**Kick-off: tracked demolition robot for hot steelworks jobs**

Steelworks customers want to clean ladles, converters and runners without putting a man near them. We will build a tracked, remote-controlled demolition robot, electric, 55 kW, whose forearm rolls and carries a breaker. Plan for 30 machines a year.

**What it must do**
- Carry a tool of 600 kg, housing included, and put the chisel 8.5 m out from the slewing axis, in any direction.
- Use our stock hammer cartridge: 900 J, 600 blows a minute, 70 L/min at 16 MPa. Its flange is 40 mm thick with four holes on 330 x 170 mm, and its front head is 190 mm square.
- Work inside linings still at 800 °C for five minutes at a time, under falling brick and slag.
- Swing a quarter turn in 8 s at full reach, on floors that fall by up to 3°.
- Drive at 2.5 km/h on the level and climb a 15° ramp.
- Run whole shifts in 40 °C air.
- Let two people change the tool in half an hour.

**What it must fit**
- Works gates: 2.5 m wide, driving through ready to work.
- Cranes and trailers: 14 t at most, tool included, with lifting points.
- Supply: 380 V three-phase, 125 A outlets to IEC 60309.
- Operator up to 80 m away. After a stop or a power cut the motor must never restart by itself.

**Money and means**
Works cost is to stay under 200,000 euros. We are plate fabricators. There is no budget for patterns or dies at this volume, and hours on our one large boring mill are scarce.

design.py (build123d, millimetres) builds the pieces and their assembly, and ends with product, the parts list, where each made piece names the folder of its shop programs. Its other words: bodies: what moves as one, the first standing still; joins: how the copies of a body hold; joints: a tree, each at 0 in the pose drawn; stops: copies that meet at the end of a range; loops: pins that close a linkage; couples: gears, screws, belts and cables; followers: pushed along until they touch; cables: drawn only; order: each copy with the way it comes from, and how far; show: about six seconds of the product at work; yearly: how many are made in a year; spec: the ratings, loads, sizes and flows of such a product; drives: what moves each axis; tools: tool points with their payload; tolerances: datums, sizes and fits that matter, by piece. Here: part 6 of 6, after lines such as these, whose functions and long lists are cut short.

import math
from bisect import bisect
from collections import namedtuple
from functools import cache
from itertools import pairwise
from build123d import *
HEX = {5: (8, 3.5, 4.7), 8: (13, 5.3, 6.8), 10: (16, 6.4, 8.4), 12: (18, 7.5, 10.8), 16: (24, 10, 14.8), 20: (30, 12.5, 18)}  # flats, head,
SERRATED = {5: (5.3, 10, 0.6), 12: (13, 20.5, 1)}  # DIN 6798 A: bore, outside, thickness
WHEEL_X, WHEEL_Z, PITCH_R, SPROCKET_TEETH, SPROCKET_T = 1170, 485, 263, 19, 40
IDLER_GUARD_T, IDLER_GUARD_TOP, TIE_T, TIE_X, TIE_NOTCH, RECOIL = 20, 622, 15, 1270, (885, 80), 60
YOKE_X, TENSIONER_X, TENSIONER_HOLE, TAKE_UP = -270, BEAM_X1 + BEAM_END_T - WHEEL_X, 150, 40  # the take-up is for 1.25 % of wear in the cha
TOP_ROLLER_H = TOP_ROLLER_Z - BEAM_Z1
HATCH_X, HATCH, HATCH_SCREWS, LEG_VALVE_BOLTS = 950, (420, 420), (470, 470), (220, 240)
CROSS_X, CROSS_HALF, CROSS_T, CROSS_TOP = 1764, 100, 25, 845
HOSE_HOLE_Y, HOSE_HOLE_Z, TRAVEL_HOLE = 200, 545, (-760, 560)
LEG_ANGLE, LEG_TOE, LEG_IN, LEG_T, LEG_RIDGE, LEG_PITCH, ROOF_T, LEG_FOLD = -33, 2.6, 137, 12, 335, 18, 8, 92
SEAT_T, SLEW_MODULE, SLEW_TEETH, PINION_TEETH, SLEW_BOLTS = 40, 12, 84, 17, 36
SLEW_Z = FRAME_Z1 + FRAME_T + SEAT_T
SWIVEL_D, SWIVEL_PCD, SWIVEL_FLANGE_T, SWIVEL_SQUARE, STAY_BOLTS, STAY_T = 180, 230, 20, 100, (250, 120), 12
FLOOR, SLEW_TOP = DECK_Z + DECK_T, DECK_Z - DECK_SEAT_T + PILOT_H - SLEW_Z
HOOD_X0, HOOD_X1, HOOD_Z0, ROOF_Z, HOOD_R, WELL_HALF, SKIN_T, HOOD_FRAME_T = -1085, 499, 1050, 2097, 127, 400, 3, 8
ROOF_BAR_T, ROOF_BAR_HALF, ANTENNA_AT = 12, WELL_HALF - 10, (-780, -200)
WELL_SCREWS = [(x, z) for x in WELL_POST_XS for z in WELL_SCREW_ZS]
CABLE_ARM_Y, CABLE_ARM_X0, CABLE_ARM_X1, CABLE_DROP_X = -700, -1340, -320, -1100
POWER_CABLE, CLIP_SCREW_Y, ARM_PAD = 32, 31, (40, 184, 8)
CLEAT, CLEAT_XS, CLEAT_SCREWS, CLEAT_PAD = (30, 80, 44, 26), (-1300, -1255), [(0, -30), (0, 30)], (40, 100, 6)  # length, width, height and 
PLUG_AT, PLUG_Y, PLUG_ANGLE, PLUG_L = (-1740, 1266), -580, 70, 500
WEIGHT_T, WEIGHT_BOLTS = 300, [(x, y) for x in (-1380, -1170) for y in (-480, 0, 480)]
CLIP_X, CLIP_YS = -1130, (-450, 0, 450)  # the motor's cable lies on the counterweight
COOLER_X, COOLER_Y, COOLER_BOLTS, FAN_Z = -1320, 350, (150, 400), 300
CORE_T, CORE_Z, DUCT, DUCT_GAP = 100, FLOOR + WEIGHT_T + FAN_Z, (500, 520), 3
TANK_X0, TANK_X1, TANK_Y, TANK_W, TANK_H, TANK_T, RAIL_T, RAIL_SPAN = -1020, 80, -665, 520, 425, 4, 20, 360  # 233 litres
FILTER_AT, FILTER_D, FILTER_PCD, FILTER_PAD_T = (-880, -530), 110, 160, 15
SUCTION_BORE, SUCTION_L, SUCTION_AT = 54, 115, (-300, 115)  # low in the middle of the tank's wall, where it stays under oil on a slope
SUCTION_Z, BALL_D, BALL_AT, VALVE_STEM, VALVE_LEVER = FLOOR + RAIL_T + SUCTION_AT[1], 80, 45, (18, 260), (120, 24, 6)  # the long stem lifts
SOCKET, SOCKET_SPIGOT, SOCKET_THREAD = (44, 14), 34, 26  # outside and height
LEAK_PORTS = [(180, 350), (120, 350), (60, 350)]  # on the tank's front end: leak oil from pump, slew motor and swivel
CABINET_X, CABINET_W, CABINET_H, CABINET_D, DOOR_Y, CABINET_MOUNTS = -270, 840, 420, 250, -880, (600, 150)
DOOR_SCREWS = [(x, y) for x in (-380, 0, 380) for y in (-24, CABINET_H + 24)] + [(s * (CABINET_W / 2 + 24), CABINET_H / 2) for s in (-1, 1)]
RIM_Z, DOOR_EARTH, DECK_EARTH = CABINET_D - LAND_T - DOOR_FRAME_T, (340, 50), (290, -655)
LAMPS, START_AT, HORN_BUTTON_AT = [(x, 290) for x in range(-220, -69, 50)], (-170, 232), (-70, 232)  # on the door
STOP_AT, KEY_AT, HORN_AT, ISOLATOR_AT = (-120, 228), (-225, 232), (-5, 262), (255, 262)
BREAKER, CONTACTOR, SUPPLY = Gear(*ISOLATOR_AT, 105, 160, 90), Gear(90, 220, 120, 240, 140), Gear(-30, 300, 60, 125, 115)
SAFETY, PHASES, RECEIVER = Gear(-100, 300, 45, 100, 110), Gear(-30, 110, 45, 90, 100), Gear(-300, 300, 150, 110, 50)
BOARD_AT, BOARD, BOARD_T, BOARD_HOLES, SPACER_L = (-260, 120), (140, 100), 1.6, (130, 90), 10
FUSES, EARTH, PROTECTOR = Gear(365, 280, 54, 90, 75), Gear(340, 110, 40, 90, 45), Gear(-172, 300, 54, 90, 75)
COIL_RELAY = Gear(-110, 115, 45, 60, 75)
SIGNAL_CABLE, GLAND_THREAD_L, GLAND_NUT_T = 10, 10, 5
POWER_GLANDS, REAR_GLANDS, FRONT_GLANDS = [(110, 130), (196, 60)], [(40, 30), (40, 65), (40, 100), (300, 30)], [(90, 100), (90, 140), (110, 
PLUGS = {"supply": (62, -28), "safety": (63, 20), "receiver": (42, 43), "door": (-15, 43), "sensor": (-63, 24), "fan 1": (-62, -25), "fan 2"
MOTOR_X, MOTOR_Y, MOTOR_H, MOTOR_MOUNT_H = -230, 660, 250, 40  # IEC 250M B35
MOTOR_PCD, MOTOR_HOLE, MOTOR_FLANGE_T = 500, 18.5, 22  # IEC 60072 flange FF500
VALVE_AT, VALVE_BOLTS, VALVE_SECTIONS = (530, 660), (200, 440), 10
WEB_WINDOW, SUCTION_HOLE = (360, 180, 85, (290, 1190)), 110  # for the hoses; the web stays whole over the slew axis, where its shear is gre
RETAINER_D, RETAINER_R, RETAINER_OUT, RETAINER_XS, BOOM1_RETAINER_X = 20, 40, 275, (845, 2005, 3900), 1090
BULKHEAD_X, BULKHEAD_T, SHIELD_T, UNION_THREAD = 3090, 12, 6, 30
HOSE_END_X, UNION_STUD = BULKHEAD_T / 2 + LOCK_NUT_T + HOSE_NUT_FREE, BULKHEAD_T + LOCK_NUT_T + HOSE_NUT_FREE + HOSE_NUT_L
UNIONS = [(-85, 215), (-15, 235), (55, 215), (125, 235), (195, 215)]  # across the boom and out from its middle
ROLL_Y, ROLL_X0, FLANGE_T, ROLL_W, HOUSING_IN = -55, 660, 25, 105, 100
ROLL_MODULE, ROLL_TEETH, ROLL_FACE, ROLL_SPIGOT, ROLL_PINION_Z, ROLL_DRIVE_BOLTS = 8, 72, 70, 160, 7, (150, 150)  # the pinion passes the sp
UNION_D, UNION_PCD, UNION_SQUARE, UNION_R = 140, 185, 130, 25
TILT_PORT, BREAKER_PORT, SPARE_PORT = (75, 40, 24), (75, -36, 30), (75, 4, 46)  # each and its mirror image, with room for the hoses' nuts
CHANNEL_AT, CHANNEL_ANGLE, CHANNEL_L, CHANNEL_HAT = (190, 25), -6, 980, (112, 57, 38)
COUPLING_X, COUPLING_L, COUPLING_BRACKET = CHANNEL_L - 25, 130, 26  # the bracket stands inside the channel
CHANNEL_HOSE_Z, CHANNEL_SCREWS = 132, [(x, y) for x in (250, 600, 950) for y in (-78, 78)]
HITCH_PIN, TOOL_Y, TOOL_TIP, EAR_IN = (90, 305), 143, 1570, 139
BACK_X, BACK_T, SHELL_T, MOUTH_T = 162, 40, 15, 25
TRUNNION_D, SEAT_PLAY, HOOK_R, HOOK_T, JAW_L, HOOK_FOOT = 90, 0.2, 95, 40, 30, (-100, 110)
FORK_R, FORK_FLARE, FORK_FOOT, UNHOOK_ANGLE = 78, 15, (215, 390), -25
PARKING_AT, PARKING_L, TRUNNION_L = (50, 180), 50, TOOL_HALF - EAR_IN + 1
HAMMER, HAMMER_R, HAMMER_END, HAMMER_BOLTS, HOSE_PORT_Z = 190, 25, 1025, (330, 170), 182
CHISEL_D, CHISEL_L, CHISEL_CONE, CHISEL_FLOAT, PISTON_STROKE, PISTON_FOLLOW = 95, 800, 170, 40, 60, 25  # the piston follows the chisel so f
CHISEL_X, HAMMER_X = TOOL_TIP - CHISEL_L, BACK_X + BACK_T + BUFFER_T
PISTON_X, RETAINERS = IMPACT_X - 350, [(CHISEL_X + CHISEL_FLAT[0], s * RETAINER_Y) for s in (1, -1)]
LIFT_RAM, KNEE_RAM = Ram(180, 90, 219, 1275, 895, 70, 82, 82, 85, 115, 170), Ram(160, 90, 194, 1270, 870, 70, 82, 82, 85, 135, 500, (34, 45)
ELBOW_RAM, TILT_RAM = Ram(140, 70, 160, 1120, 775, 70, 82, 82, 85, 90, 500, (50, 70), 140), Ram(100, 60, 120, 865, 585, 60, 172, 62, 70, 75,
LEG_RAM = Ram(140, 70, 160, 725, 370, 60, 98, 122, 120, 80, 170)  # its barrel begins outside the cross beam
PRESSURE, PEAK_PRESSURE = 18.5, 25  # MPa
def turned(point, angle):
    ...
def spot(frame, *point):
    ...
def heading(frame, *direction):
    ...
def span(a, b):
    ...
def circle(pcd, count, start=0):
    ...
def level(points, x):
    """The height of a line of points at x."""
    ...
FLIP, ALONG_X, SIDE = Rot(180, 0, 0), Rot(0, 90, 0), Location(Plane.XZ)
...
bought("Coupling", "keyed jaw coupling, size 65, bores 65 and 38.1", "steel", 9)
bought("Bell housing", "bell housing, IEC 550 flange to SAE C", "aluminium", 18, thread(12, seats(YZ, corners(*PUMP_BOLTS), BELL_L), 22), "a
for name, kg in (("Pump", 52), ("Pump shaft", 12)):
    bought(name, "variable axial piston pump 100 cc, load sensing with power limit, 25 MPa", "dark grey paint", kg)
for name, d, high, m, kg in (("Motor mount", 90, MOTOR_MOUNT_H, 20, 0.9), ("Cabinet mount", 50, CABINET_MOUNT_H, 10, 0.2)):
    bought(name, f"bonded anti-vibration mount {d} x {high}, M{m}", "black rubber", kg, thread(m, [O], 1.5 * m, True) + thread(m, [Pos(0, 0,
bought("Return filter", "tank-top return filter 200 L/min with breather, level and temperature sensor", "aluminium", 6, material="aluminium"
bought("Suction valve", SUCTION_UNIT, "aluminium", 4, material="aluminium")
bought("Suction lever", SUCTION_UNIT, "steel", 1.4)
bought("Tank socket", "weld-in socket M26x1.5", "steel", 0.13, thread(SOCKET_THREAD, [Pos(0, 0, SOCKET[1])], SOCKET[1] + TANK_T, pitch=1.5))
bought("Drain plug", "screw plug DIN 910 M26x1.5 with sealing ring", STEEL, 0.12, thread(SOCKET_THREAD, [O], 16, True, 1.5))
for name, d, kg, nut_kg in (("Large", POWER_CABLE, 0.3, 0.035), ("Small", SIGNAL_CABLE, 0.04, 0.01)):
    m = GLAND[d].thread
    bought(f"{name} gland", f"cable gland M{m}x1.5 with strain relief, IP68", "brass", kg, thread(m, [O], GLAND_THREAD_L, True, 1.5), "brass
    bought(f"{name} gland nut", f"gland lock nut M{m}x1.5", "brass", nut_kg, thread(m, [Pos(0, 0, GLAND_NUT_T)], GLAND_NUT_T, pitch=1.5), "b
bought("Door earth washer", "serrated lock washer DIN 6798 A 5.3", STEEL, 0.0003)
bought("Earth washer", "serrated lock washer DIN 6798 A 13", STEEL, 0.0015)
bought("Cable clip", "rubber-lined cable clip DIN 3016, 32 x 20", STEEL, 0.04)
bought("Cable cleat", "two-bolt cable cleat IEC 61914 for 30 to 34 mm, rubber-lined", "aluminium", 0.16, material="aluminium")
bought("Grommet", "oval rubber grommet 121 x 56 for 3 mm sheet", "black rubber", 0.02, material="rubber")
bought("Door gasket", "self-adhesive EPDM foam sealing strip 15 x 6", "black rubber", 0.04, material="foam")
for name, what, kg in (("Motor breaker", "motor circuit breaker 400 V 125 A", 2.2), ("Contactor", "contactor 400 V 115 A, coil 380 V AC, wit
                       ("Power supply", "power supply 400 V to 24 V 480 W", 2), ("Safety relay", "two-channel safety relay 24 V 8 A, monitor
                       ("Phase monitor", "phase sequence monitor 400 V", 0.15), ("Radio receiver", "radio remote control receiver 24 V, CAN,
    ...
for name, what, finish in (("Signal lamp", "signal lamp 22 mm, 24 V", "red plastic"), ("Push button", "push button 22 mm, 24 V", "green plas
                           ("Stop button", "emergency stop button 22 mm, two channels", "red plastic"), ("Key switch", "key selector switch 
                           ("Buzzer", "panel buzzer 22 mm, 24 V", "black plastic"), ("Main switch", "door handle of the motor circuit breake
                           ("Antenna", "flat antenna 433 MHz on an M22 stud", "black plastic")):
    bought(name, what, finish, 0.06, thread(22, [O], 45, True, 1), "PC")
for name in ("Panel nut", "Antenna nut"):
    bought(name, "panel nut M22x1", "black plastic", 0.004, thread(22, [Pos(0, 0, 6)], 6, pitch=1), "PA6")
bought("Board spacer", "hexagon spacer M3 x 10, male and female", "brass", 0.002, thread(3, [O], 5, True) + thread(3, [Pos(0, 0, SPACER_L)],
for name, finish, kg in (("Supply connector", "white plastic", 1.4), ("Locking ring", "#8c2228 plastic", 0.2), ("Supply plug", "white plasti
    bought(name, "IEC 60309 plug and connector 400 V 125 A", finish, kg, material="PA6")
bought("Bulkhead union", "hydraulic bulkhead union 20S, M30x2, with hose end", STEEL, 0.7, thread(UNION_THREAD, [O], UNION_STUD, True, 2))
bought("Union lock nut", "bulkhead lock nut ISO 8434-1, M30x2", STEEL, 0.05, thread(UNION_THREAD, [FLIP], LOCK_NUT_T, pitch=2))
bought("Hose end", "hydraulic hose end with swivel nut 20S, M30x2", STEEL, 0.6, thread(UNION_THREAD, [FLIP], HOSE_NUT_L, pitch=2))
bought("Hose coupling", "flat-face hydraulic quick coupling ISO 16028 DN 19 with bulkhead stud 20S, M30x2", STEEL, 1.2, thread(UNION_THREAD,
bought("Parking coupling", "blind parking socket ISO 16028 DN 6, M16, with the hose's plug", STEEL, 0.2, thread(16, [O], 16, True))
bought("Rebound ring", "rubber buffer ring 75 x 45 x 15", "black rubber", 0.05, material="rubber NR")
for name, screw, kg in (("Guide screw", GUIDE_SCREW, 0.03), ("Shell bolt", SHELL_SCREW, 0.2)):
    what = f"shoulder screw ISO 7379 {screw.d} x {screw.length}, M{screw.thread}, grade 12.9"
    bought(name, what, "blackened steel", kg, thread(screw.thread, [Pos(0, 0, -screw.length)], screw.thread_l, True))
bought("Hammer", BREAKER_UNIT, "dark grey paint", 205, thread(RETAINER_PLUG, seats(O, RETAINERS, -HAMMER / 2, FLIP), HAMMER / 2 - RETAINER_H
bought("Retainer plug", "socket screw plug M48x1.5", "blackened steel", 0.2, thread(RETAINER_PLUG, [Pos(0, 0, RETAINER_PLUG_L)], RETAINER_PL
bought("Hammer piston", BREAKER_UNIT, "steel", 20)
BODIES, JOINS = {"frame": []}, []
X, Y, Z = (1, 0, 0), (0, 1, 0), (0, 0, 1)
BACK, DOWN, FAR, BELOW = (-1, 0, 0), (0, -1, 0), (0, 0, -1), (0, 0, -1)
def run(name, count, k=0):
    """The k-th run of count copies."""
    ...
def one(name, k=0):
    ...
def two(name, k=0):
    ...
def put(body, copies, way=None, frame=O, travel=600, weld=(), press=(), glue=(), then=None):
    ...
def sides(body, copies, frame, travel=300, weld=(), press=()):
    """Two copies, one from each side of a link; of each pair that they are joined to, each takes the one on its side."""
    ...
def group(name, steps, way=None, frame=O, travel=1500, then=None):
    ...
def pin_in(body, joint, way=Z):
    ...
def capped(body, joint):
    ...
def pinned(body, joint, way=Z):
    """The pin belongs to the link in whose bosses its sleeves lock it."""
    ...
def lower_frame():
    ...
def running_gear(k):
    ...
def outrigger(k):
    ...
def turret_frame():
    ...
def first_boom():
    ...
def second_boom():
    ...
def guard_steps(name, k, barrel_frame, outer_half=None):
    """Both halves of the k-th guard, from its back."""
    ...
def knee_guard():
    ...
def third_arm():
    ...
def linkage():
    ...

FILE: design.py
def breaker():
    f, back, tops, plates = BREAKER_AXIS, one("Back plate"), two("Shell top"), ["Right shell side-1", "Left shell side-1"]
    shell = [
        *put("tool", plates[:1]), *put("tool", tops, FAR, f, weld=plates[:1]), *put("tool", plates[1:], FAR, f, weld=tops), *put("tool", one("Shell mouth"), X, f, weld=tops),
        *put("tool", one("Wear strip"), Y, f, weld=tops[:1]), *put("tool", one("Wear strip", 1), DOWN, f, weld=tops[1:]),
        *put("tool", one("Guide seat"), BACK, f, 700, weld=plates + tops), *put("tool", one("Hammer guide"), BACK, f, 700), *put("tool", run("Guide screw", 4), BACK, f, 700),
    ]
    return [
        *put("tool", back), *[s for name in ("Lock lug", "Tool fork", "Tool hook") for s in put("tool", two(name), BACK, f, weld=back)], *put("tool", two("Parking coupling"), BACK, f),
        *put("tool", one("Hammer buffer"), X, f), *put(("tool", "piston"), ["Hammer-1", "Hammer piston-1"], X, f),
        *[s for name in ("Rebound ring", "Buffer sleeve", "Hammer washer", "Hammer bolt") for s in put("tool", run(name, 4), X, f, 200)],
        *put("chisel", one("Chisel"), X, f), *put("tool", two("Retainer pin"), FAR, f), *put("tool", two("Retainer plug"), FAR, f), *group("shell", shell, X, f, 1600),
        *[s for k in range(4) for s in sides("tool", two("Shell bolt", k), f, 80)], *sides("tool", two("Shell hatch"), f),
        *[s for k, t in enumerate((O, FLIP)) for s in put("tool", run("Shell hatch screw", 5, k), Z, f * t * SHELL_SEAT, 40)],
    ]


def hooked_on():
    """The hitch drops its trunnions into the hooks and swings into the forks; the lock pin keeps it there."""
    tilted = HITCH * Rot(0, 0, UNHOOK_ANGLE)
    build, hang = group("breaker", breaker(), BACK, tilted, JAW_L + TRUNNION_D / 2 + 1, then=[(0, -800, 0)])
    swing = {"turn": {"at": TOOL.position, "axis": heading(TOOL, *Z), "angle": UNHOOK_ANGLE}}
    return [build, {**hang, **swing}, *put("tool", one("Lock pin"), FAR, LOCK), *[s for name in ("Lock cap", "Lock bolt") for s in put("tool", one(name), Z, LOCK, 60)]]

def tank():
    b, body, lid, ends = "turret", one("Tank body"), one("Tank lid"), ["Tank end-1", "Tank front end-1"]
    return [
        *put(b, body), *put(b, ends, Z, weld=body), *put(b, one("Tank baffle"), Z, weld=body), *put(b, one("Filter pad", 1), Y, weld=body), *put(b, lid, Z, weld=body + ends),
        *put(b, one("Tank socket"), BELOW, weld=body), *put(b, run("Tank socket", 4)[1:], X, weld=ends[1:]), *put(b, two("Tank rail"), BELOW, weld=body), *put(b, one("Filter pad") + two("Cabinet pad"), Z, weld=lid),
        *[s for k, way in enumerate((BACK, X)) for s in put(b, one("Cover pad", k), way, weld=ends[k:k + 1])],
        *[s for k, way in enumerate((BACK, X)) for names in (one("Tank gasket", k), one("Tank cover", k), run("Tank cover bolt", 8, k)) for s in put(b, names, way, travel=100)],
        *put(b, one("Filter gasket", 1), Y), *put((b, "suction lever"), ["Suction valve-1", "Suction lever-1"], Y), *put(b, run("Filter bolt", 4, 1), Y, travel=200),
        *put(b, one("Drain plug"), BELOW), *put(b, one("Filter gasket"), Z), *put(b, one("Return filter"), Z), *put(b, run("Filter bolt", 4), Z, travel=200), *put(b, run("Cabinet mount", 4), Z),
    ]


def cabinet():
    b, f, body, ends, frame = "turret", CABINET, one("Cabinet body"), ["Cabinet rear end-1", "Cabinet front end-1"], one("Door frame")
    glands, nuts, rear = run("Small gland", 7), run("Small gland nut", 7), len(REAR_GLANDS)
    gear = [f"{n}-1" for n in ("Motor breaker", "Contactor", "Power supply", "Safety relay", "Phase monitor", "Radio receiver", "Branch fuse", "Earth terminal", "Circuit protector", "Coil relay")]
    return [
        *put(b, body), *put(b, one("Mounting plate"), Z, f, weld=body), *put(b, ends, Z, f, weld=body), *put(b, frame, Z, f, weld=body + ends), *put(b, one("Door land"), Z, f, weld=frame),
        *put(b, two("Large gland") + glands[:rear], BACK, f), *put(b, two("Large gland nut") + nuts[:rear], X, f, 20), *put(b, glands[rear:], X, f), *put(b, nuts[rear:], BACK, f, 20),
        *put(b, gear, Z, f), *put(b, run("Switchgear screw", 2 * len(gear)), Z, f, 300),
        *put(b, run("Board spacer", 4), Z, f), *put(b, one("Control board"), Z, f), *put(b, run("Board screw", 4), Z, f, 300), *put(b, one("Door gasket"), Z, f, glue=frame),
    ]


def door():
    devices = run("Signal lamp", 4) + two("Push button") + ["Stop button-1", "Key switch-1", "Buzzer-1", "Main switch-1"]
    return [
        *put("turret", one("Cabinet door")), *put("turret", devices + one("Door earth screw"), Z, DOOR, 220),
        *put("turret", run("Panel nut", 10) + one("Door earth washer"), FAR, DOOR, 220), *put("turret", one("Door earth nut"), FAR, DOOR, 20),
    ]


def power_unit():
    b, unit = "turret", ("turret", "pump shaft")
    return [
        *put(unit, ["Motor stator-1", "Motor rotor-1"]), *put("pump shaft", one("Coupling"), X), *put(b, one("Bell housing"), X), *put(b, run("Bell bolt", 8), X, travel=300),
        *[s for k, (y, z) in enumerate(circle(MOTOR_PCD, 8, 22.5)) for s in put(b, one("Bell nut", k), BACK, travel=24, then=[(0, y, z)])],
        *put(unit, ["Pump-1", "Pump shaft-1"], X), *put(b, run("Pump bolt", 4)[::2], X, travel=42, then=[(0, 0, -400)]), *put(b, run("Pump bolt", 4)[1::2], X, travel=42, then=[(0, 0, 400)]),
    ]


def well_wall(k):
    wall, outward = one("Well wall", k), Y if k else DOWN
    weldment = put("turret", wall) + put("turret", one("Hood rail", k), outward, weld=wall)
    return group(f"well wall {k + 1}", weldment, Z) + put("turret", run("Well screw", 2 * len(WELL_SCREWS))[k::2], DOWN if k else Y, travel=40)


def pod(k, hand):
    b, wall, top, frame, louvre, f = "turret", one(f"{hand} pod wall"), one(f"{hand} pod top"), one("Louvre frame", k), one("Louvre", k), LOUVRES[k]
    vent = put(b, frame) + put(b, louvre, Y, f, weld=frame) + sides(b, two("Louvre cheek", k), f, weld=[louvre, frame])
    return [
        *put(b, wall), *put(b, one(f"{hand} pod floor"), BELOW, weld=wall), *put(b, one(f"{hand} pod chin"), X, weld=wall), *put(b, top, Z, weld=wall),
        *group(f"louvre {k + 1}", vent, Y, f, 300), *put(b, run("Louvre screw", 4, k), Y, f, 40), *put(b, run("Louvre nut", 4, k), DOWN, f, 20),
    ]


def covers():
    b, wall, roof = "turret", one("Rear wall"), one("Rear roof")
    rear = put(b, wall) + put(b, roof, X, weld=wall) + put(b, one("Rear slope"), Z, weld=wall + roof)
    rear += [step for k in range(4) for step in put(b, one("Cooler duct", k), X, weld=wall)]
    rear += put(b, two("Cleat pad"), BELOW, weld=roof) + put(b, one("Grommet"), Z, travel=40) + put(b, one("Antenna"), Z) + put(b, one("Antenna nut"), BELOW, travel=100)
    hoods = [put(b, one(f"{hand} hood")) + put(b, one(f"{hand} hood slope"), X, weld=one(f"{hand} hood")) for hand in ("Right", "Left")]
    hoods[0] += put(b, two("Cable arm pad") + two("Hatch pad"), BELOW, weld=one("Right hood"))
    return [
        *put(b, one("Roof bar"), Z), *group("rear cover", rear, Z), *put(b, run("Rear screw", 4), BACK, travel=40), *put(b, two("Roof screw"), Z, travel=40),
        *put(b, two("Cable cleat"), Z), *put(b, run("Cleat screw", 4), Z, travel=60),
        *group("right pod", pod(0, "Right"), X), *group("left pod", pod(1, "Left"), X), *put(b, run("Pod bolt", 6), BELOW, travel=50),
        *group("right hood", hoods[0], Z, travel=60, then=[(0, -1500, 0)]), *group("left hood", hoods[1], Z, travel=60, then=[(0, 1500, 0)]),
        *put(b, run("Hood screw", 26)[::2], DOWN, travel=40), *put(b, run("Hood screw", 26)[1::2], Y, travel=40),
        *[s for k, screw in enumerate(hood_top_screws(0) * 2) for s in put(b, one("Hood top screw", k), Z, screw, 40)],
        *put(b, one("Filter hatch"), Z), *put(b, run("Filter hatch screw", 4), Z, travel=40), *put(b, one("Cable arm"), Z), *put(b, run("Cable arm screw", 4), Z, travel=100),
        *put("plug", ["Supply connector-1", "Locking ring-1", "Supply plug-1"], BACK),
    ]


ORDER = [
    *lower_frame(), *running_gear(0), *running_gear(1), *[step for k in range(4) for step in outrigger(k)],
    *put("frame", one("Leg valve"), Z), *put("frame", run("Leg valve bolt", 4), Z, travel=500), *put("frame", one("Frame hatch"), Z), *put("frame", run("Hatch bolt", 4), Z, travel=60),
    *put(("frame", "turret"), ["Slew outer ring-1", "Slew inner ring-1"], Z), *put("frame", run("Ring bolt", SLEW_BOLTS), Z, travel=200),
    *group("turret frame", turret_frame(), Z), *put("turret", run("Deck bolt", len(SLEW_DECK_BOLTS)), Z, travel=100),
    *put(("frame", "turret"), ["Swivel housing-1", "Swivel spindle-1"], BELOW, travel=900), *put("frame", run("Swivel bolt", 4), BELOW, travel=300),
    *put("turret", one("Swivel stay"), Z), *put("turret", run("Stay bolt", 4), Z, travel=200),
    *put(("lift barrel", "lift rod"), ["Lift barrel-1", "Lift rod-1"], X, LIFT[0], 1500), *pinned("turret", "lift base"),
    *group("tank", tank(), Z), *put("turret", run("Tank bolt", 4), Z, travel=100),
    *group("first boom", first_boom(), X, LIFT[0]), *pinned("turret", "foot"), *pinned("first boom", "lift eye"),
    *[step for k in (0, 1) for step in put(("turret", f"fan {k + 1}"), one("Cooler", k) + one("Fan", k), Z)], *put("turret", run("Cooler bolt", 8), Z, travel=50),
    *put("turret", run("Motor mount", 4), Z), *group("power unit", power_unit(), Z),
    *put("turret", run("Motor bolt", 4)[::2], Z, travel=60, then=[(0, -100, 0), (0, 0, 1100)]), *put("turret", run("Motor bolt", 4)[1::2], Z, travel=60, then=[(0, 100, 0), (0, 0, 1100)]),
    *put("turret", one("Main valve"), Z), *put("turret", run("Main valve bolt", 4), Z, travel=200),
    *group("cabinet", cabinet(), Z), *put("turret", run("Cabinet bolt", 4), Z, travel=30), *group("door", door(), Z, DOOR), *put("turret", run("Door screw", len(DOOR_SCREWS)), Z, DOOR, 30),
    *group("second boom", second_boom(), X, BOOM2), *pinned("first boom", "knee"),
    *pin_in("first boom", "knee eye"), *guard_steps("Knee", 0, KNEE[0], knee_guard()), *capped("second boom", "knee base"), *capped("first boom", "knee eye"),
    *well_wall(0), *well_wall(1),
    *group("third arm", third_arm(), X, BOOM2), *pinned("second boom", "elbow"), *pinned("roll housing", "elbow eye"),
    *linkage(), *hooked_on(),
    *covers(),
]


# Motion

JOINTS, LOOPS, DRIVES = [], [], []


def hinge(name, on, frame, limits=None, way=Z, **more):
    JOINTS.append({"name": name, "type": "hinge", "on": on, "moves": name, "at": frame.position, "axis": heading(frame, *way), **({"range": limits} if limits else {}), **more})


def slide(name, on, frame, limits, **more):
    JOINTS.append({"name": name, "type": "slide", "on": on, "moves": name, "at": frame.position, "axis": heading(frame, *X), "range": limits, **more})


def loop(a, b, frame):
    LOOPS.append({"between": [a, b], "at": frame.position, "axis": heading(frame, *Z)})


def cylinder(name, on, pushes, frames, ram, k=""):
    length = span(*frames)
    hinge(f"{name} barrel{k}", on, frames[0])
    slide(f"{name} rod{k}", f"{name} barrel{k}", frames[1], [ram.closed - length, ram.closed + ram.stroke - length])
    loop(f"{name} rod{k}", pushes, frames[1])


def drive(joint, by, rated, peak, speed, brake=True):
    DRIVES.append({"joint": joint, "by": by, "rated": rated, "peak": peak, "speed": speed, "brake": brake})


def ram_drive(joint, name, ram, lever, speed, pulls=False, k=0):
    """What the cylinder gives in the way that it works, on its shortest lever there."""
    area = math.pi / 4 * (ram.bore ** 2 - ram.rod ** 2 * pulls)
    drive(joint, one(f"{name} barrel", k) + one(f"{name} rod", k), *[round(area * p * lever / 1000, -2) for p in (PRESSURE, PEAK_PRESSURE)], speed)


for k in (0, 1):
    hinge(f"sprocket {k + 1}", "frame", TRACKS[k] * Pos(-WHEEL_X, WHEEL_Z), way=FAR)
    slide(f"yoke {k + 1}", "frame", IDLERS[k], [-RECOIL, TAKE_UP], holds_by=one("Tensioner", k) + one("Idler yoke", k))
    hinge(f"idler {k + 1}", f"yoke {k + 1}", IDLERS[k], way=FAR)
    drive(f"sprocket {k + 1}", one("Travel motor", k) + one("Travel hub", k), 7800, 10500, 194)
for k, frame in enumerate(ROLLERS):
    hinge(f"roller {k + 1}", "frame", frame)
for k, frame in enumerate(TOP_ROLLERS):
    hinge(f"top roller {k + 1}", "frame", frame * Pos(0, 0, TOP_ROLLER_H), way=Y)
for k in range(4):
    hinge(f"leg {k + 1}", "frame", LEGS[k], [0, LEG_FOLD])
    cylinder("leg", "frame", f"leg {k + 1}", LEG_RAMS[k], LEG_RAM, f" {k + 1}")
    hinge(f"flap {k + 1}", f"leg {k + 1}", FLAP_HINGES[k], [0, 45], FAR)
    ram_drive(f"leg {k + 1}", "Leg", LEG_RAM, 204, 15, k=k)  # the lever with the foot down
hinge("turret", "frame", Pos(0, 0, SLEW_Z))
hinge("plug", "turret", PLUG * Pos(0, 0, PLUG_L), way=Y, slack=True)  # it hangs on its cable and swings every way
hinge("slew pinion", "turret", SLEW_DRIVE)
hinge("pump shaft", "turret", MOTOR, way=X)
hinge("suction lever", "turret", SUCTION * Pos(0, 0, BALL_AT), [0, 90], Y, holds_by=["Suction valve-1", "Suction lever-1"])
for k in (0, 1):
    hinge(f"fan {k + 1}", "turret", COOLERS[k] * Pos(0, 0, FAN_Z), way=X)
    drive(f"fan {k + 1}", one("Cooler", k) + one("Fan", k), 0.4, 0.6, 15000, False)
hinge("first boom", "turret", BOOM1, [-73, 0])
cylinder("lift", "turret", "first boom", LIFT, LIFT_RAM)
hinge("second boom", "first boom", BOOM2, [-45, 19])
cylinder("knee", "second boom", "first boom", KNEE, KNEE_RAM)
hinge("roll housing", "second boom", HOUSING, [0, 122])
cylinder("elbow", "second boom", "roll housing", ELBOW, ELBOW_RAM)
hinge("forearm", "roll housing", ROLL)
hinge("roll pinion", "roll housing", ROLL_DRIVE, way=FAR)
hinge("tool", "forearm", TOOL, [-120, 2])
hinge("rocker", "forearm", ROCKER)
hinge("link", "rocker", TILT_B)
loop("link", "tool", HITCH_B)
cylinder("tilt", "forearm", "rocker", TILT, TILT_RAM)
slide("piston", "tool", BREAKER_AXIS * Pos(PISTON_X, 0), [-PISTON_STROKE, PISTON_FOLLOW])
slide("chisel", "tool", BREAKER_AXIS * Pos(CHISEL_X, 0), [-CHISEL_FLOAT, 0], holds_by="load")

drive("pump shaft", ["Motor stator-1", "Motor rotor-1"], 355, 780, 8868, False)
drive("turret", ["Slew drive-1", "Slew shaft-1"], 26000, 35000, 22.5)
ram_drive("first boom", "Lift", LIFT_RAM, 538, 10, pulls=True)
ram_drive("second boom", "Knee", KNEE_RAM, 660, 9)
ram_drive("roll housing", "Elbow", ELBOW_RAM, 210, 20)
drive("forearm", ["Roll drive-1", "Roll shaft-1"], 9000, 12000, 36)
ram_drive("tool", "Tilt", TILT_RAM, 131, 30)
drive("piston", ["Hammer-1", "Hammer piston-1"], 15000, 20000, 9000, False)


# Hoses and cables

# Crimped ends, clamps and ties are parts of each hose and lead and are left undrawn, and a valve's ports are taken in rows
CABLES = []
HOSE, WIRE, BRAID, EARTH_WIRE = "black rubber", "grey plastic", "#b8a070 plastic", "green plastic"


def on(body, frame, *points):
    return [(body, spot(frame, *p)) for p in points]


def route(d, *runs, r=2000):
    """From the first point to the last, with each corner rounded as widely as its neighbours allow."""
    bodies, points = zip(*[mark for marks in runs for mark in marks])
    ways = [(b - a).normalized() for a, b in pairwise(points)]
    turns = [0, *[math.tan(math.radians(a.get_angle(b)) / 2) for a, b in pairwise(ways)], 0]
    room = [(b - a).length / max(turns[i] + turns[i + 1], 1e-6) for i, (a, b) in enumerate(pairwise(points))]
    through = [[bodies[0], points[0], ways[0]]]
    for i in range(1, len(points)):
        back = turns[i] * min(r, *room[i - 1:i + 1])
        for point, way in zip((points[i] - ways[i - 1] * back, points[i] + ways[min(i, len(ways) - 1)] * back), ways[i - 1:i + 1]):
            if (point - through[-1][1]).length > d:
                through.append([bodies[i], point, way])
    through[-1] = [bodies[-1], points[-1], ways[-1]]
    return through


def lay(d, finish, *runs, r=2000):
    CABLES.append({"d": d, "finish": finish, "through": route(d, *runs, r=r)})


def valve_port(row, section, z):
    """Up from a port of the main valve to the height z."""
    x, y = VALVE_AT[0] + 50 * (row - 1), VALVE_AT[1] + (section - (VALVE_SECTIONS - 1) / 2) * (VALVE_BOLTS[1] - 60) / VALVE_SECTIONS
    return on("turret", O, (x, y, FLOOR + 150), (x, y, z))


RAM_HOSE = 28  # DN 19 for lift, knee and elbow, whose cylinders take the whole pump
KNEE_BUNDLE = [*[turned((RAM_HOSE, 0), angle) for angle in (180, 120, 240, 60)], (0, 0), *[turned((RAM_HOSE, 0), angle) for angle in (0, 300)]]  # six hoses round a seventh
RIGHT_BOW_XS, RIGHT_BOW_OUT, RIGHT_BOW_TOP = (360, 350, 675), 316, (450, -250)  # behind the right pod: slack for the first boom's whole range
LEG_HOSE_LOOP, LEG_HOSE_R = [(0, 805), (450, 725)], 90  # in the cross beam: the leg draws it out as it folds


def round_the_knee(a, b, s):
    """A place in the bundle, a up and b out from its middle."""
    return on("first boom", BOOM1, (1560, 230 + a, s * (275 + b))) + on("second boom", BOOM2, (-90, 205 + a, s * (253 + b)), (220, 150 + a, s * (238 + b)))


def up_the_arm(n, s):
    """The n-th hose from the valve, along the first boom and round the knee to the root retainer; s is 1 on the right and -1 on the left."""
    y, fan, wide = 27 * n - 76, (n // 2 - 1.5) * 27, n % 2 * RAM_HOSE
    if s < 0:
        start, bow = valve_port(2, n, 1300 + 28 * n), [(160, y, -300), (520, 0.7 * y - 150, -300 + wide / 2)]
    else:
        (a, b), (left, right, front) = KNEE_BUNDLE[n], RIGHT_BOW_XS
        out, z = RIGHT_BOW_OUT + b, WEB_WINDOW[3][1] + a
        start = valve_port(1, n, 1400 + 28 * n) + on("turret", O, (left - b, 345, z), (right - b, -out, z), (front - a, -out, z))
        bow = [(RIGHT_BOW_TOP[0], RIGHT_BOW_TOP[1] + a, out)]
    first = on("first boom", BOOM1, *bow, (950, y, s * 300), (1200, 60 + fan, s * (280 + wide)))
    loop = round_the_knee(*KNEE_BUNDLE[n], s)
    return start + first + loop + on("second boom", BOOM2, (640, fan - 20, s * (215 + wide)), (1150, fan - 50, s * (215 + wide)))


def round_the_elbow(a, b, s, ends=(3480, 150)):
    """A place in the bundle, a up and b out from its middle."""
    x0, x1 = ends
    boom = on("second boom", BOOM2, (x0, level([(3480, 85), (3800, 185)], x0) + a, s * (228 + b)), (3800, 185 + a, s * (235 + b)))
    return boom + on("roll housing", HOUSING, (-150, 40 + a, s * (258 + b)), (x1, level([(-150, 40), (150, 20)], x1) + a, s * (255 + b)))


for s in (1, -1):
    # Five lines a side to the bulkhead. Right: breaker feed, tilt, roll both ways and its drain. Left: breaker return, tilt, the spare circuit both ways, the union's drain.
    for n, (y, z) in enumerate(UNIONS, 2):
        past = on("second boom", BOOM2, (RETAINER_XS[1], 26 * n - 105, s * (215 + n % 2 * 26)), (2700, y, s * z), (BULKHEAD_X - HOSE_END_X - 110, y, s * z))
        lay(25, BRAID if (n, s) == (3, 1) else HOSE, up_the_arm(n, s), past)
        a, b = turned((20, 0), 72 * n + 90)
        over = on("second boom", BOOM2, (BULKHEAD_X + 116, y, s * z), (3290, y, s * z)) + round_the_elbow(a, b, s)
        if s == 1 and n > 3:
            end = on("roll housing", HOUSING, (330, 20 + 10 * n, 270 + 5 * n), (380 + 28 * n, 215, 215), (380 + 28 * n, 215, 57))
        else:
            x, y = 425 + 55 * (n % 3), ROLL_Y - 45 + 40 * (n // 5 + n % 2 / 2)
            end = on("roll housing", HOUSING, (x - 20, y - 25, s * (240 + b)), (x, y, s * math.sqrt((UNION_D / 2) ** 2 - (y - ROLL_Y) ** 2)))
        lay(25 if n == 2 else 22, HOSE, over, end)
    lay(66, HOSE, round_the_elbow(0, 0, s, (3520, 90)))  # the bundle's spiral guard, smooth
    core, apex = route(25, up_the_arm(KNEE_BUNDLE.index((0, 0)), s)), round_the_knee(0, 0, s)[1][1]
    CABLES.append({"d": 3 * RAM_HOSE + 6, "finish": HOSE, "through": [mark for mark in core if (mark[1] - apex).length < 320]})  # the guard at the knee follows the middle hose
    # The knee and elbow cylinders take one line from each side.
    lay(RAM_HOSE, HOSE, up_the_arm(0, s)[:-1], on("second boom", BOOM2, (900, -85, s * 200), (1090, -190, s * 150)), on("knee barrel", KNEE[0], (KNEE_RAM.valve + 50, -130, s * 118), (KNEE_RAM.valve + 50, -35, s * 118)))
    lay(RAM_HOSE, HOSE, up_the_arm(1, s), on("second boom", BOOM2, (RETAINER_XS[1], -85, s * 200), (2650, -110, s * 190), (2830, -150, s * 125)), on("elbow barrel", ELBOW[0], (ELBOW_RAM.valve - 70, -20, -s * 98), (ELBOW_RAM.valve, -20, -s * 98)))
    # Beyond the rotary union: the tilt cylinder and the breaker. The tool's hoses bow outward, with slack for its whole tilt.
    lay(22, HOSE, on("forearm", FOREARM, (*TILT_PORT[:2], s * TILT_PORT[2]), (480, 35, s * 18), (760, 140, s * 18), (900, 135, s * 50)), on("tilt barrel", TILT[0], (TILT_RAM.valve - 90, -20, s * 82), (TILT_RAM.valve, -20, s * 82)))
    channel = lambda *xs: on("forearm", FOREARM * CHANNEL, *[(x, 0, s * CHANNEL_HOSE_Z) for x in xs])
    lay(28, "#a8372a plastic", on("forearm", FOREARM, (*BREAKER_PORT[:2], s * BREAKER_PORT[2]), (380, -5, s * 22)), channel(520, COUPLING_X - BULKHEAD_T / 2 - HOSE_END_X - 110))
    port = on("tool", BREAKER_AXIS, (20, 0, s * (HOSE_PORT_Z + 6)), (300, 0, s * HOSE_PORT_Z), (340, 0, s * 105))
    lay(28, "#a8372a plastic", channel(COUPLING_X + COUPLING_L, CHANNEL_L + 200), on("forearm", FOREARM, (1510, -230, s * 220), (1590, -90, s * 290)), port)
    # The spare circuit, for a tool that turns, is parked on the back plate.
    spare = on("forearm", FOREARM, (*SPARE_PORT[:2], s * SPARE_PORT[2]), (360, 26, s * 46)) + on("forearm", FOREARM * CHANNEL, (470, 30, s * 128), (700, 40, s * 128), (CHANNEL_L + 150, 40, s * 128))
    lay(10, HOSE, spare, on("forearm", FOREARM, (1460, -200, s * 300), (1580, -60, s * 340)), on("tool", BREAKER_AXIS, (20, 40, s * 200), (BACK_X - PARKING_L - 30, PARKING_AT[0], s * PARKING_AT[1]), (BACK_X - PARKING_L, PARKING_AT[0], s * PARKING_AT[1])))

# The power unit: suction, pressure, load sense, and the return through both coolers and the filter
lay(76, HOSE, on("turret", SUCTION, (0, 0, SUCTION_L), (0, 0, 280)), on("turret", O, (130, 70, 1240), (210, 270, 1222), (295, 460, 1290), (295, MOTOR_Y - 100, 1290)))
lay(38, HOSE, valve_port(2, 8, 1400), on("turret", O, (330, 730, 1400)))
lay(12, HOSE, valve_port(2, 7, 1600), on("turret", O, (230, MOTOR_Y, 1600), (230, MOTOR_Y, 1495)))
lay(38, HOSE, valve_port(1, 8, 1800), on("turret", O, (-200, 560, 2050), (COOLER_X, 560, 2050), (COOLER_X, 560, 1910)), r=250)
lay(38, HOSE, on("turret", O, (COOLER_X, 130, 1910), (COOLER_X, 130, 2050), (COOLER_X, -130, 2050), (COOLER_X, -130, 1910)))
lay(38, HOSE, on("turret", O, (COOLER_X, -540, 1910), (COOLER_X, -540, 2050), (-1070, -540, 2050), (-1070, FILTER_AT[1], 1565), (FILTER_AT[0] - 62, FILTER_AT[1], 1565)))
for n in (0, 1):
    lay(RAM_HOSE, HOSE, valve_port(0, 7 + n, 1620 + 30 * n), on("turret", O, (300, 450, 1600 + 30 * n), (-760 - 40 * n, 450, 1600 + 30 * n)), on("lift barrel", LIFT[0], (LIFT_RAM.valve + 70 - 40 * n, -LIFT_RAM.barrel / 2 - 20, 40)), r=200)
    crossing = on("turret", O, *[(285 + 28 * n, y, 1235) for y in (345, -300)], (190, -330 - 30 * n, 1515)) + on("turret", SLEW_DRIVE, (-75, 15 - 30 * n, 475))
    lay(22, HOSE, valve_port(0, 6, 1500) if n else valve_port(1, 7, 1500), crossing)

# Leak oil runs back to the tank from pump, slew motor and swivel
leaks = [on("turret", O, *[(x, TANK_Y + y, FLOOR + RAIL_T + z) for x in (lead, TANK_X1 + SOCKET[1])]) for (y, z), lead in zip(LEAK_PORTS, (215, 180, 180))]
lay(19, HOSE, on("turret", O, (215, MOTOR_Y - 105, 1330), (215, 440, 1330), (215, 330, 1175), (215, -330, 1175)), leaks[0])
lay(12, HOSE, on("turret", SLEW_DRIVE, (0, -75, 475), (0, -150, 475)), leaks[1])
lay(12, HOSE, on("turret", O, (25, -SWIVEL_SQUARE / 2, 1090), (25, -130, 1090), (180, -200, 1165), (180, -340, 1165)), leaks[2])

# Through the centre swivel: both travel motors with their leak oil and speed change, and feed, return and load sense of the leg valve
lay(12, HOSE, valve_port(0, 9, 1700), on("turret", O, (330, 480, 1680), (235, 370, 1140), (150, 190, 1150), (20, 130, 1090), (20, SWIVEL_SQUARE / 2, 1090)), r=100)
lay(12, HOSE, valve_port(1, 9, 1730), on("turret", O, (310, 480, 1710), (215, 370, 1150), (125, 200, 1165), (-20, 130, 1120), (-20, SWIVEL_SQUARE / 2, 1120)), r=100)
lay(12, HOSE, on("frame", O, (85, 30, 660), (560, 75, 660), (HATCH_X - 50, 22, 660), (HATCH_X - 50, 22, 612)), r=40)
for n in range(6):
    x, z = 290 - 28 * (n % 2), 1085 + 28 * (n // 2)
    lay(22, HOSE, valve_port(0, n, 1330 + 26 * n), on("turret", O, (x, 370, z + 65), (x - 40, n % 2 * 36 - 18, z), (SWIVEL_SQUARE / 2, n % 2 * 36 - 18, z)))
for s in (1, -1):
    for n in (0, 1):
        z = 610 + 30 * n
        lay(25, HOSE, on("frame", O, (-85, s * 30, z), (TRAVEL_HOLE[0] - 30 * n, s * 150, z), (TRAVEL_HOLE[0] - 30 * n, s * 640, 500 + 30 * n), (75 - WHEEL_X, s * 640, 470 + 40 * n)), r=150)
        x = TRAVEL_HOLE[0] + 30 + 18 * n
        lay(12, HOSE, on("frame", O, (-85, s * 30, z + 60), (x, s * 110, 630), (x, s * 640, 500), (75 - WHEEL_X, s * 640, 435 + 110 * n)), r=150)
    lay(25, HOSE, on("frame", O, (85, s * 30, 700), (HATCH_X - 50, s * 68, 700), (HATCH_X - 50, s * 68, 612)))
for k, corner in enumerate(CORNERS):
    end, s = (1 if v > 0 else -1 for v in tuple(spot(corner, 100, 0, 0))[:2])
    for n in (-1, 1):
        x, y = HATCH_X + 25 * end + 12 * n, s * (22 + 46 * (end > 0))
        start = on("frame", O, (x, y, 612), (x, y, 760 + 13 * n), (1220 if end > 0 else 600, s * HOSE_HOLE_Y + 12 * n, 690 + 13 * n), (end * 1500, s * HOSE_HOLE_Y + 12 * n, HOSE_HOLE_Z))
        z = 15 * n * (-1) ** k
        inside = on("frame", O, (end * (CROSS_X + 15 * n), s * HOSE_HOLE_Y + 12 * n, HOSE_HOLE_Z)) + on("frame", corner, *[(*p, z) for p in LEG_HOSE_LOOP])
        lay(22, HOSE, start, inside, on(f"leg barrel {k + 1}", LEG_RAMS[k][0], *[(x, -LEG_RAM.barrel / 2 - 22, z) for x in (40, LEG_RAM.valve)]), r=LEG_HOSE_R)

# Supply rails
#   380 V, 3 phases and earth, 103 A, from a site outlet with its own fuse and earth-leakage trip: trailing cable 4 x 35 mm2, plug and motor breaker 125 A. Behind the breaker:
#     contactor 115 A with overload relay and the 55 kW motor (4 x 35 mm2, direct on line); branch fuse 6 A, and behind it phase monitor, power supply (4 x 2.5 mm2)
#     and, by two contacts of the coil relay, the contactor's coil (300 VA to pull in, 20 VA to hold).
#   Earth: the earth cores of both power cables, the door and the deck each have their own wire to the earth terminal, whose screws bond the cabinet.
#   24 V, 20 A from the power supply, by the three channels of the circuit protector:
#     control, 2 A: through the key switch to the safety relay, whose contacts (8 A) switch the coil relay (3 W) and the valves' rail. Its two channels run through the stop button and the
#       receiver's stop relay, and one also through the phase monitor and the board's oil relay. Its reset runs through the mirror contacts of contactor and coil relay to the key switch,
#       and on through the receiver's start relay (key at remote) or the door's start button (key at local, for service): the motor runs only after a press, and never restarts by itself.
#     valves, 6 A, behind the safety relay, and CAN: main valve (lift, knee, elbow, roll, tilt, breaker, spare, slew, both tracks) and, by the swivel's slip ring, leg valve (four legs).
#     control board, 12 A: two fans of 5 A on its switches; behind its 2 A fuse the logic, lamps, buzzer, horn button, the receiver on CAN, and the filter's level and temperature sensor,
#       by which it opens the oil relay.
#   The brakes of slew, roll and travel are sprung, and oil releases them; the cylinders stand on their load-holding valves. There are no encoders: it is steered by eye.
floor = on("turret", O, (-3250, -1200, 17), (-2900, -1000, 17), (-2450, -750, 440), (-2050, -600, 900), (-1830, PLUG_Y, 1020))
lay(POWER_CABLE, HOSE, floor, on("plug", PLUG, (0, 0, 0)))
clipped, wall = POWER_CABLE / 2 + 4, CABINET_W / 2 - GLAND_THREAD_L
drop = on("turret", O, *[(x, CABLE_ARM_Y, ROOF_Z + SKIN_T + CLEAT[2] / 2 + 1) for x in (-1420, CABLE_DROP_X)])
inside = on("turret", CABINET, (CABLE_DROP_X + 40 - CABINET_X, *POWER_GLANDS[0]), (-340, *POWER_GLANDS[0]), (-150, 38, 60), (BREAKER.x, 38, 35), (BREAKER.x, BREAKER.y - BREAKER.h / 2, 35))
lay(POWER_CABLE, HOSE, on("plug", PLUG, (0, 0, PLUG_L)) + on("turret", PLUG, (0, 0, PLUG_L + 60)), drop, inside, r=130)
low = FLOOR + WEIGHT_T + clipped
across_the_turret = on("turret", O, (CLIP_X, -690, 1756), (CLIP_X, -690, low), (CLIP_X, MOTOR_Y, low), (CLIP_X, MOTOR_Y, 1650), (MOTOR_X - 430, MOTOR_Y, 1650))
lay(POWER_CABLE, HOSE, on("turret", CABINET, (CONTACTOR.x - CONTACTOR.w / 2, *POWER_GLANDS[1])), across_the_turret, r=150)
for n, (y, z) in enumerate(POWER_GLANDS):
    lay(10, EARTH_WIRE, on("turret", CABINET, (-wall, y, z + 12), (45 - wall, y, z + 16), (60 - wall, y, 195), (EARTH.x, EARTH.y + 15 * n, 195), (EARTH.x, EARTH.y + 15 * n, EARTH.d)), r=40)
lay(6, EARTH_WIRE, on("turret", CABINET, (*DOOR_EARTH, CABINET_D - 9), (*DOOR_EARTH, 170), (EARTH.x, EARTH.y - 15, 110), (EARTH.x, EARTH.y - 15, EARTH.d)))
lay(10, EARTH_WIRE, on("turret", CABINET, *[(x, *FRONT_GLANDS[2]) for x in (EARTH.x + EARTH.w / 2, DECK_EARTH[0] - CABINET_X)]), on("turret", O, (*DECK_EARTH, FLOOR + SERRATED[12][2] + HEX[12][1])), r=60)
aerial = on("turret", CABINET, *[(x, *REAR_GLANDS[3]) for x in (RECEIVER.x - RECEIVER.w / 2, ANTENNA_AT[0] - CABINET_X)])
lay(SIGNAL_CABLE, HOSE, aerial, on("turret", O, (*ANTENNA_AT, 1800), (*ANTENNA_AT, ROOF_Z - 42)), r=50)

for n in (-1, 0, 1):
    lay(12, HOSE, on("turret", CABINET, (BREAKER.x + 32 * n, BREAKER.y + BREAKER.h / 2, 30 + 16 * n), (BREAKER.x + 32 * n, 395, 30 + 16 * n), (CONTACTOR.x + 36 * n, 395, 60 + 16 * n), (CONTACTOR.x + 36 * n, 340, 60 + 16 * n)))


def terminal(g, x=0):
    """Out of a device's face."""
    return [(g.x + x, g.y, g.d), (g.x + x, g.y, 175)]


def board_plug(name):
    x, y = PLUGS[name]
    return [(BOARD_AT[0] + x, BOARD_AT[1] + y, SPACER_L + BOARD_T + 6), (BOARD_AT[0] + x, BOARD_AT[1] + y, 175)]


for a, b in (
    (terminal(BREAKER, 25), terminal(FUSES, -15)), (terminal(FUSES, 15), terminal(SUPPLY, 12)), (terminal(FUSES), terminal(PHASES, 8)),
    (terminal(SUPPLY, -12), terminal(PROTECTOR, 18)), (terminal(PROTECTOR, 6), terminal(SAFETY, 12)), (terminal(PROTECTOR, -6), board_plug("supply")),
    (terminal(PHASES, -8), terminal(SAFETY, 4)), (terminal(SAFETY, -4), terminal(COIL_RELAY, -12)), (terminal(SAFETY, -12), board_plug("safety")), (terminal(RECEIVER, 30), terminal(SAFETY, -18)),
    (terminal(RECEIVER, -30), board_plug("receiver")), (terminal(RECEIVER, 50), terminal(SAFETY, 18)), (terminal(FUSES, -22), terminal(COIL_RELAY, 12)), (terminal(COIL_RELAY), terminal(CONTACTOR)),
):
    lay(7, WIRE, on("turret", CABINET, *a, *b[::-1]))
for (x, y), side, g, way in (
    (STOP_AT, (0, 0), SAFETY, 12), (START_AT, (4, 0), SAFETY, 0), (KEY_AT, (0, -7), PROTECTOR, 0), (KEY_AT, (0, 0), SAFETY, -12), (KEY_AT, (0, 7), CONTACTOR, -30), (KEY_AT, (-7, 0), RECEIVER, 50),
):
    lay(7, WIRE, on("turret", CABINET * Pos(*side), (x, y, 208), (x, y, 165)), on("turret", CABINET, (g.x + way, g.y - 20, 165), (g.x + way, g.y - 20, g.d)))
lay(7, WIRE, on("turret", CABINET * Pos(7, 0), (*KEY_AT, 208), (*KEY_AT, 180)), on("turret", CABINET * Pos(-4, 0), (*START_AT, 180), (*START_AT, 208)))
for place in [*LAMPS, HORN_BUTTON_AT, HORN_AT]:
    lay(5, WIRE, on("turret", CABINET, (*place, 208), (*place, 150), (*board_plug("door")[0][:2], 100), board_plug("door")[0]))
for plug, (y, z), end in zip(("fan 1", "fan 2", "sensor"), REAR_GLANDS, (
    [(-810, -700, 1635), (-1100, -720, 1635), (-1100, -COOLER_Y, CORE_Z), (COOLER_X + 140, -COOLER_Y, CORE_Z)],
    [(-810, -730, 1615), (-1105, -735, 1615), (-1105, -735, low + 26), (-1105, COOLER_Y, low + 26), (-1105, COOLER_Y, CORE_Z), (COOLER_X + 140, COOLER_Y, CORE_Z)],  # tied to the motor's cable
    [(-810, -770, 1600), (FILTER_AT[0], -770, 1590), (FILTER_AT[0], FILTER_AT[1] - 62, 1590)],
)):
    x0, y0, z0 = board_plug(plug)[0]
    lay(SIGNAL_CABLE, WIRE, on("turret", CABINET, (x0, y0, z0), (x0, y0, z + 35), (-375, y, z), (-485, y, z)), on("turret", O, *end), r=60)
for plug, (y, z), end in zip(("main valve", "leg valve"), FRONT_GLANDS, (
    [(250, -730, 1130), (150, -330, 1130), (150, 400, 1130), (400, 458, 1100), (VALVE_AT[0] - 20, 458, 1100)], [(275, -770, 1130), (170, -330, 1120), (170, -150, 1120), (0, -150, 1130), (0, -SWIVEL_SQUARE / 2, 1130)],
)):
    x0, y0, z0 = board_plug(plug)[0]
    lay(SIGNAL_CABLE, WIRE, on("turret", CABINET, (x0, y0, z0), (x0, y0, 165), (250, y, 165), (340, y, z), (end[0][0] - CABINET_X, y, z)), on("turret", O, *end), r=60)
lay(SIGNAL_CABLE, WIRE, on("frame", O, (85, -30, 620), (560, -75, 605), (720, -102, 542), (HATCH_X - 20, -102, 542)))

product = {
    "name": "Tracked demolition robot with rolling arm",
    "yearly": 30,
    "pieces": PIECES,
    "bodies": BODIES,
    "joins": JOINS,
    "joints": JOINTS,
    "loops": LOOPS,
    "couples": [
        *[{"follows": f"idler {k}", "drive": f"sprocket {k}", "between": [f"Idler-{k}", f"Sprocket-{k}"], "belt": f"Track chain-{k}"} for k in (1, 2)],
        {"follows": "slew pinion", "drive": "turret", "ratio": SLEW_TEETH / PINION_TEETH, "between": ["Slew pinion-1", "Slew outer ring-1"]},
        {"follows": "roll pinion", "drive": "forearm", "ratio": ROLL_TEETH / PINION_TEETH, "between": ["Roll pinion-1", "Roll inner ring-1"]},
    ],
    "followers": [{"joint": f"flap {k + 1}", "between": [f"Flap-{k + 1}", f"Cross beam front-{k // 2 + 1}", f"Cross beam back-{k // 2 + 1}"], "toward": -1} for k in range(4)],
    "stops": [{"joint": "chisel", "at": 0, "between": ["Chisel-1", "Retainer pin-1"]}, {"joint": "chisel", "at": -CHISEL_FLOAT, "between": ["Chisel-1", "Hammer-1"]}],
    "drives": DRIVES,
    "tools": [{"on": "Hitch bridge-1", "at": spot(TOOL, TOOL_TIP, TOOL_Y), "payload_kg": 600}],
    "cables": CABLES,
    "tolerances": {"together": [["Back plate", "Right shell side"], ["Back plate", "Left shell side"]]},
    "order": ORDER,
    "show": [
        {"move": {"turret": -25, "first boom": -38, "second boom": -3, "roll housing": 61, "tool": -74}, "seconds": 1.8},
        *[{"move": {"piston": piston, "chisel": pushed - CHISEL_FLOAT}, "seconds": 0.1} for piston, pushed in ((-PISTON_STROKE, 0), (0, 0), (PISTON_FOLLOW, PISTON_FOLLOW)) * 2],
        {"move": {"turret": 20, "first boom": -15, "second boom": 8, "roll housing": 40, "tool": -20, "forearm": 180, "piston": 0, "chisel": 0}, "seconds": 1.8},
        {"move": {"turret": 0, "first boom": 0, "second boom": 0, "roll housing": 0, "tool": 0, "forearm": 360}, "seconds": 1.6},
        *[{"move": {f"leg {k}": angle for k in (1, 2, 3, 4)}, "seconds": 0.8} for angle in (50, 0)],
    ],
    "spec": {"grams": 13100000, "volts": 380, "watts": 55000,
             "flows": [{"of": "oil", "bar": 0.3, "in": [*FILTER_AT, FLOOR + RAIL_T + 50], "out": spot(SUCTION, 0, 0, SUCTION_L - FILTER_PAD_T), "bore": 50,
                        "open": {"suction lever": 0}, "shut": {"suction lever": 90}}]},
}
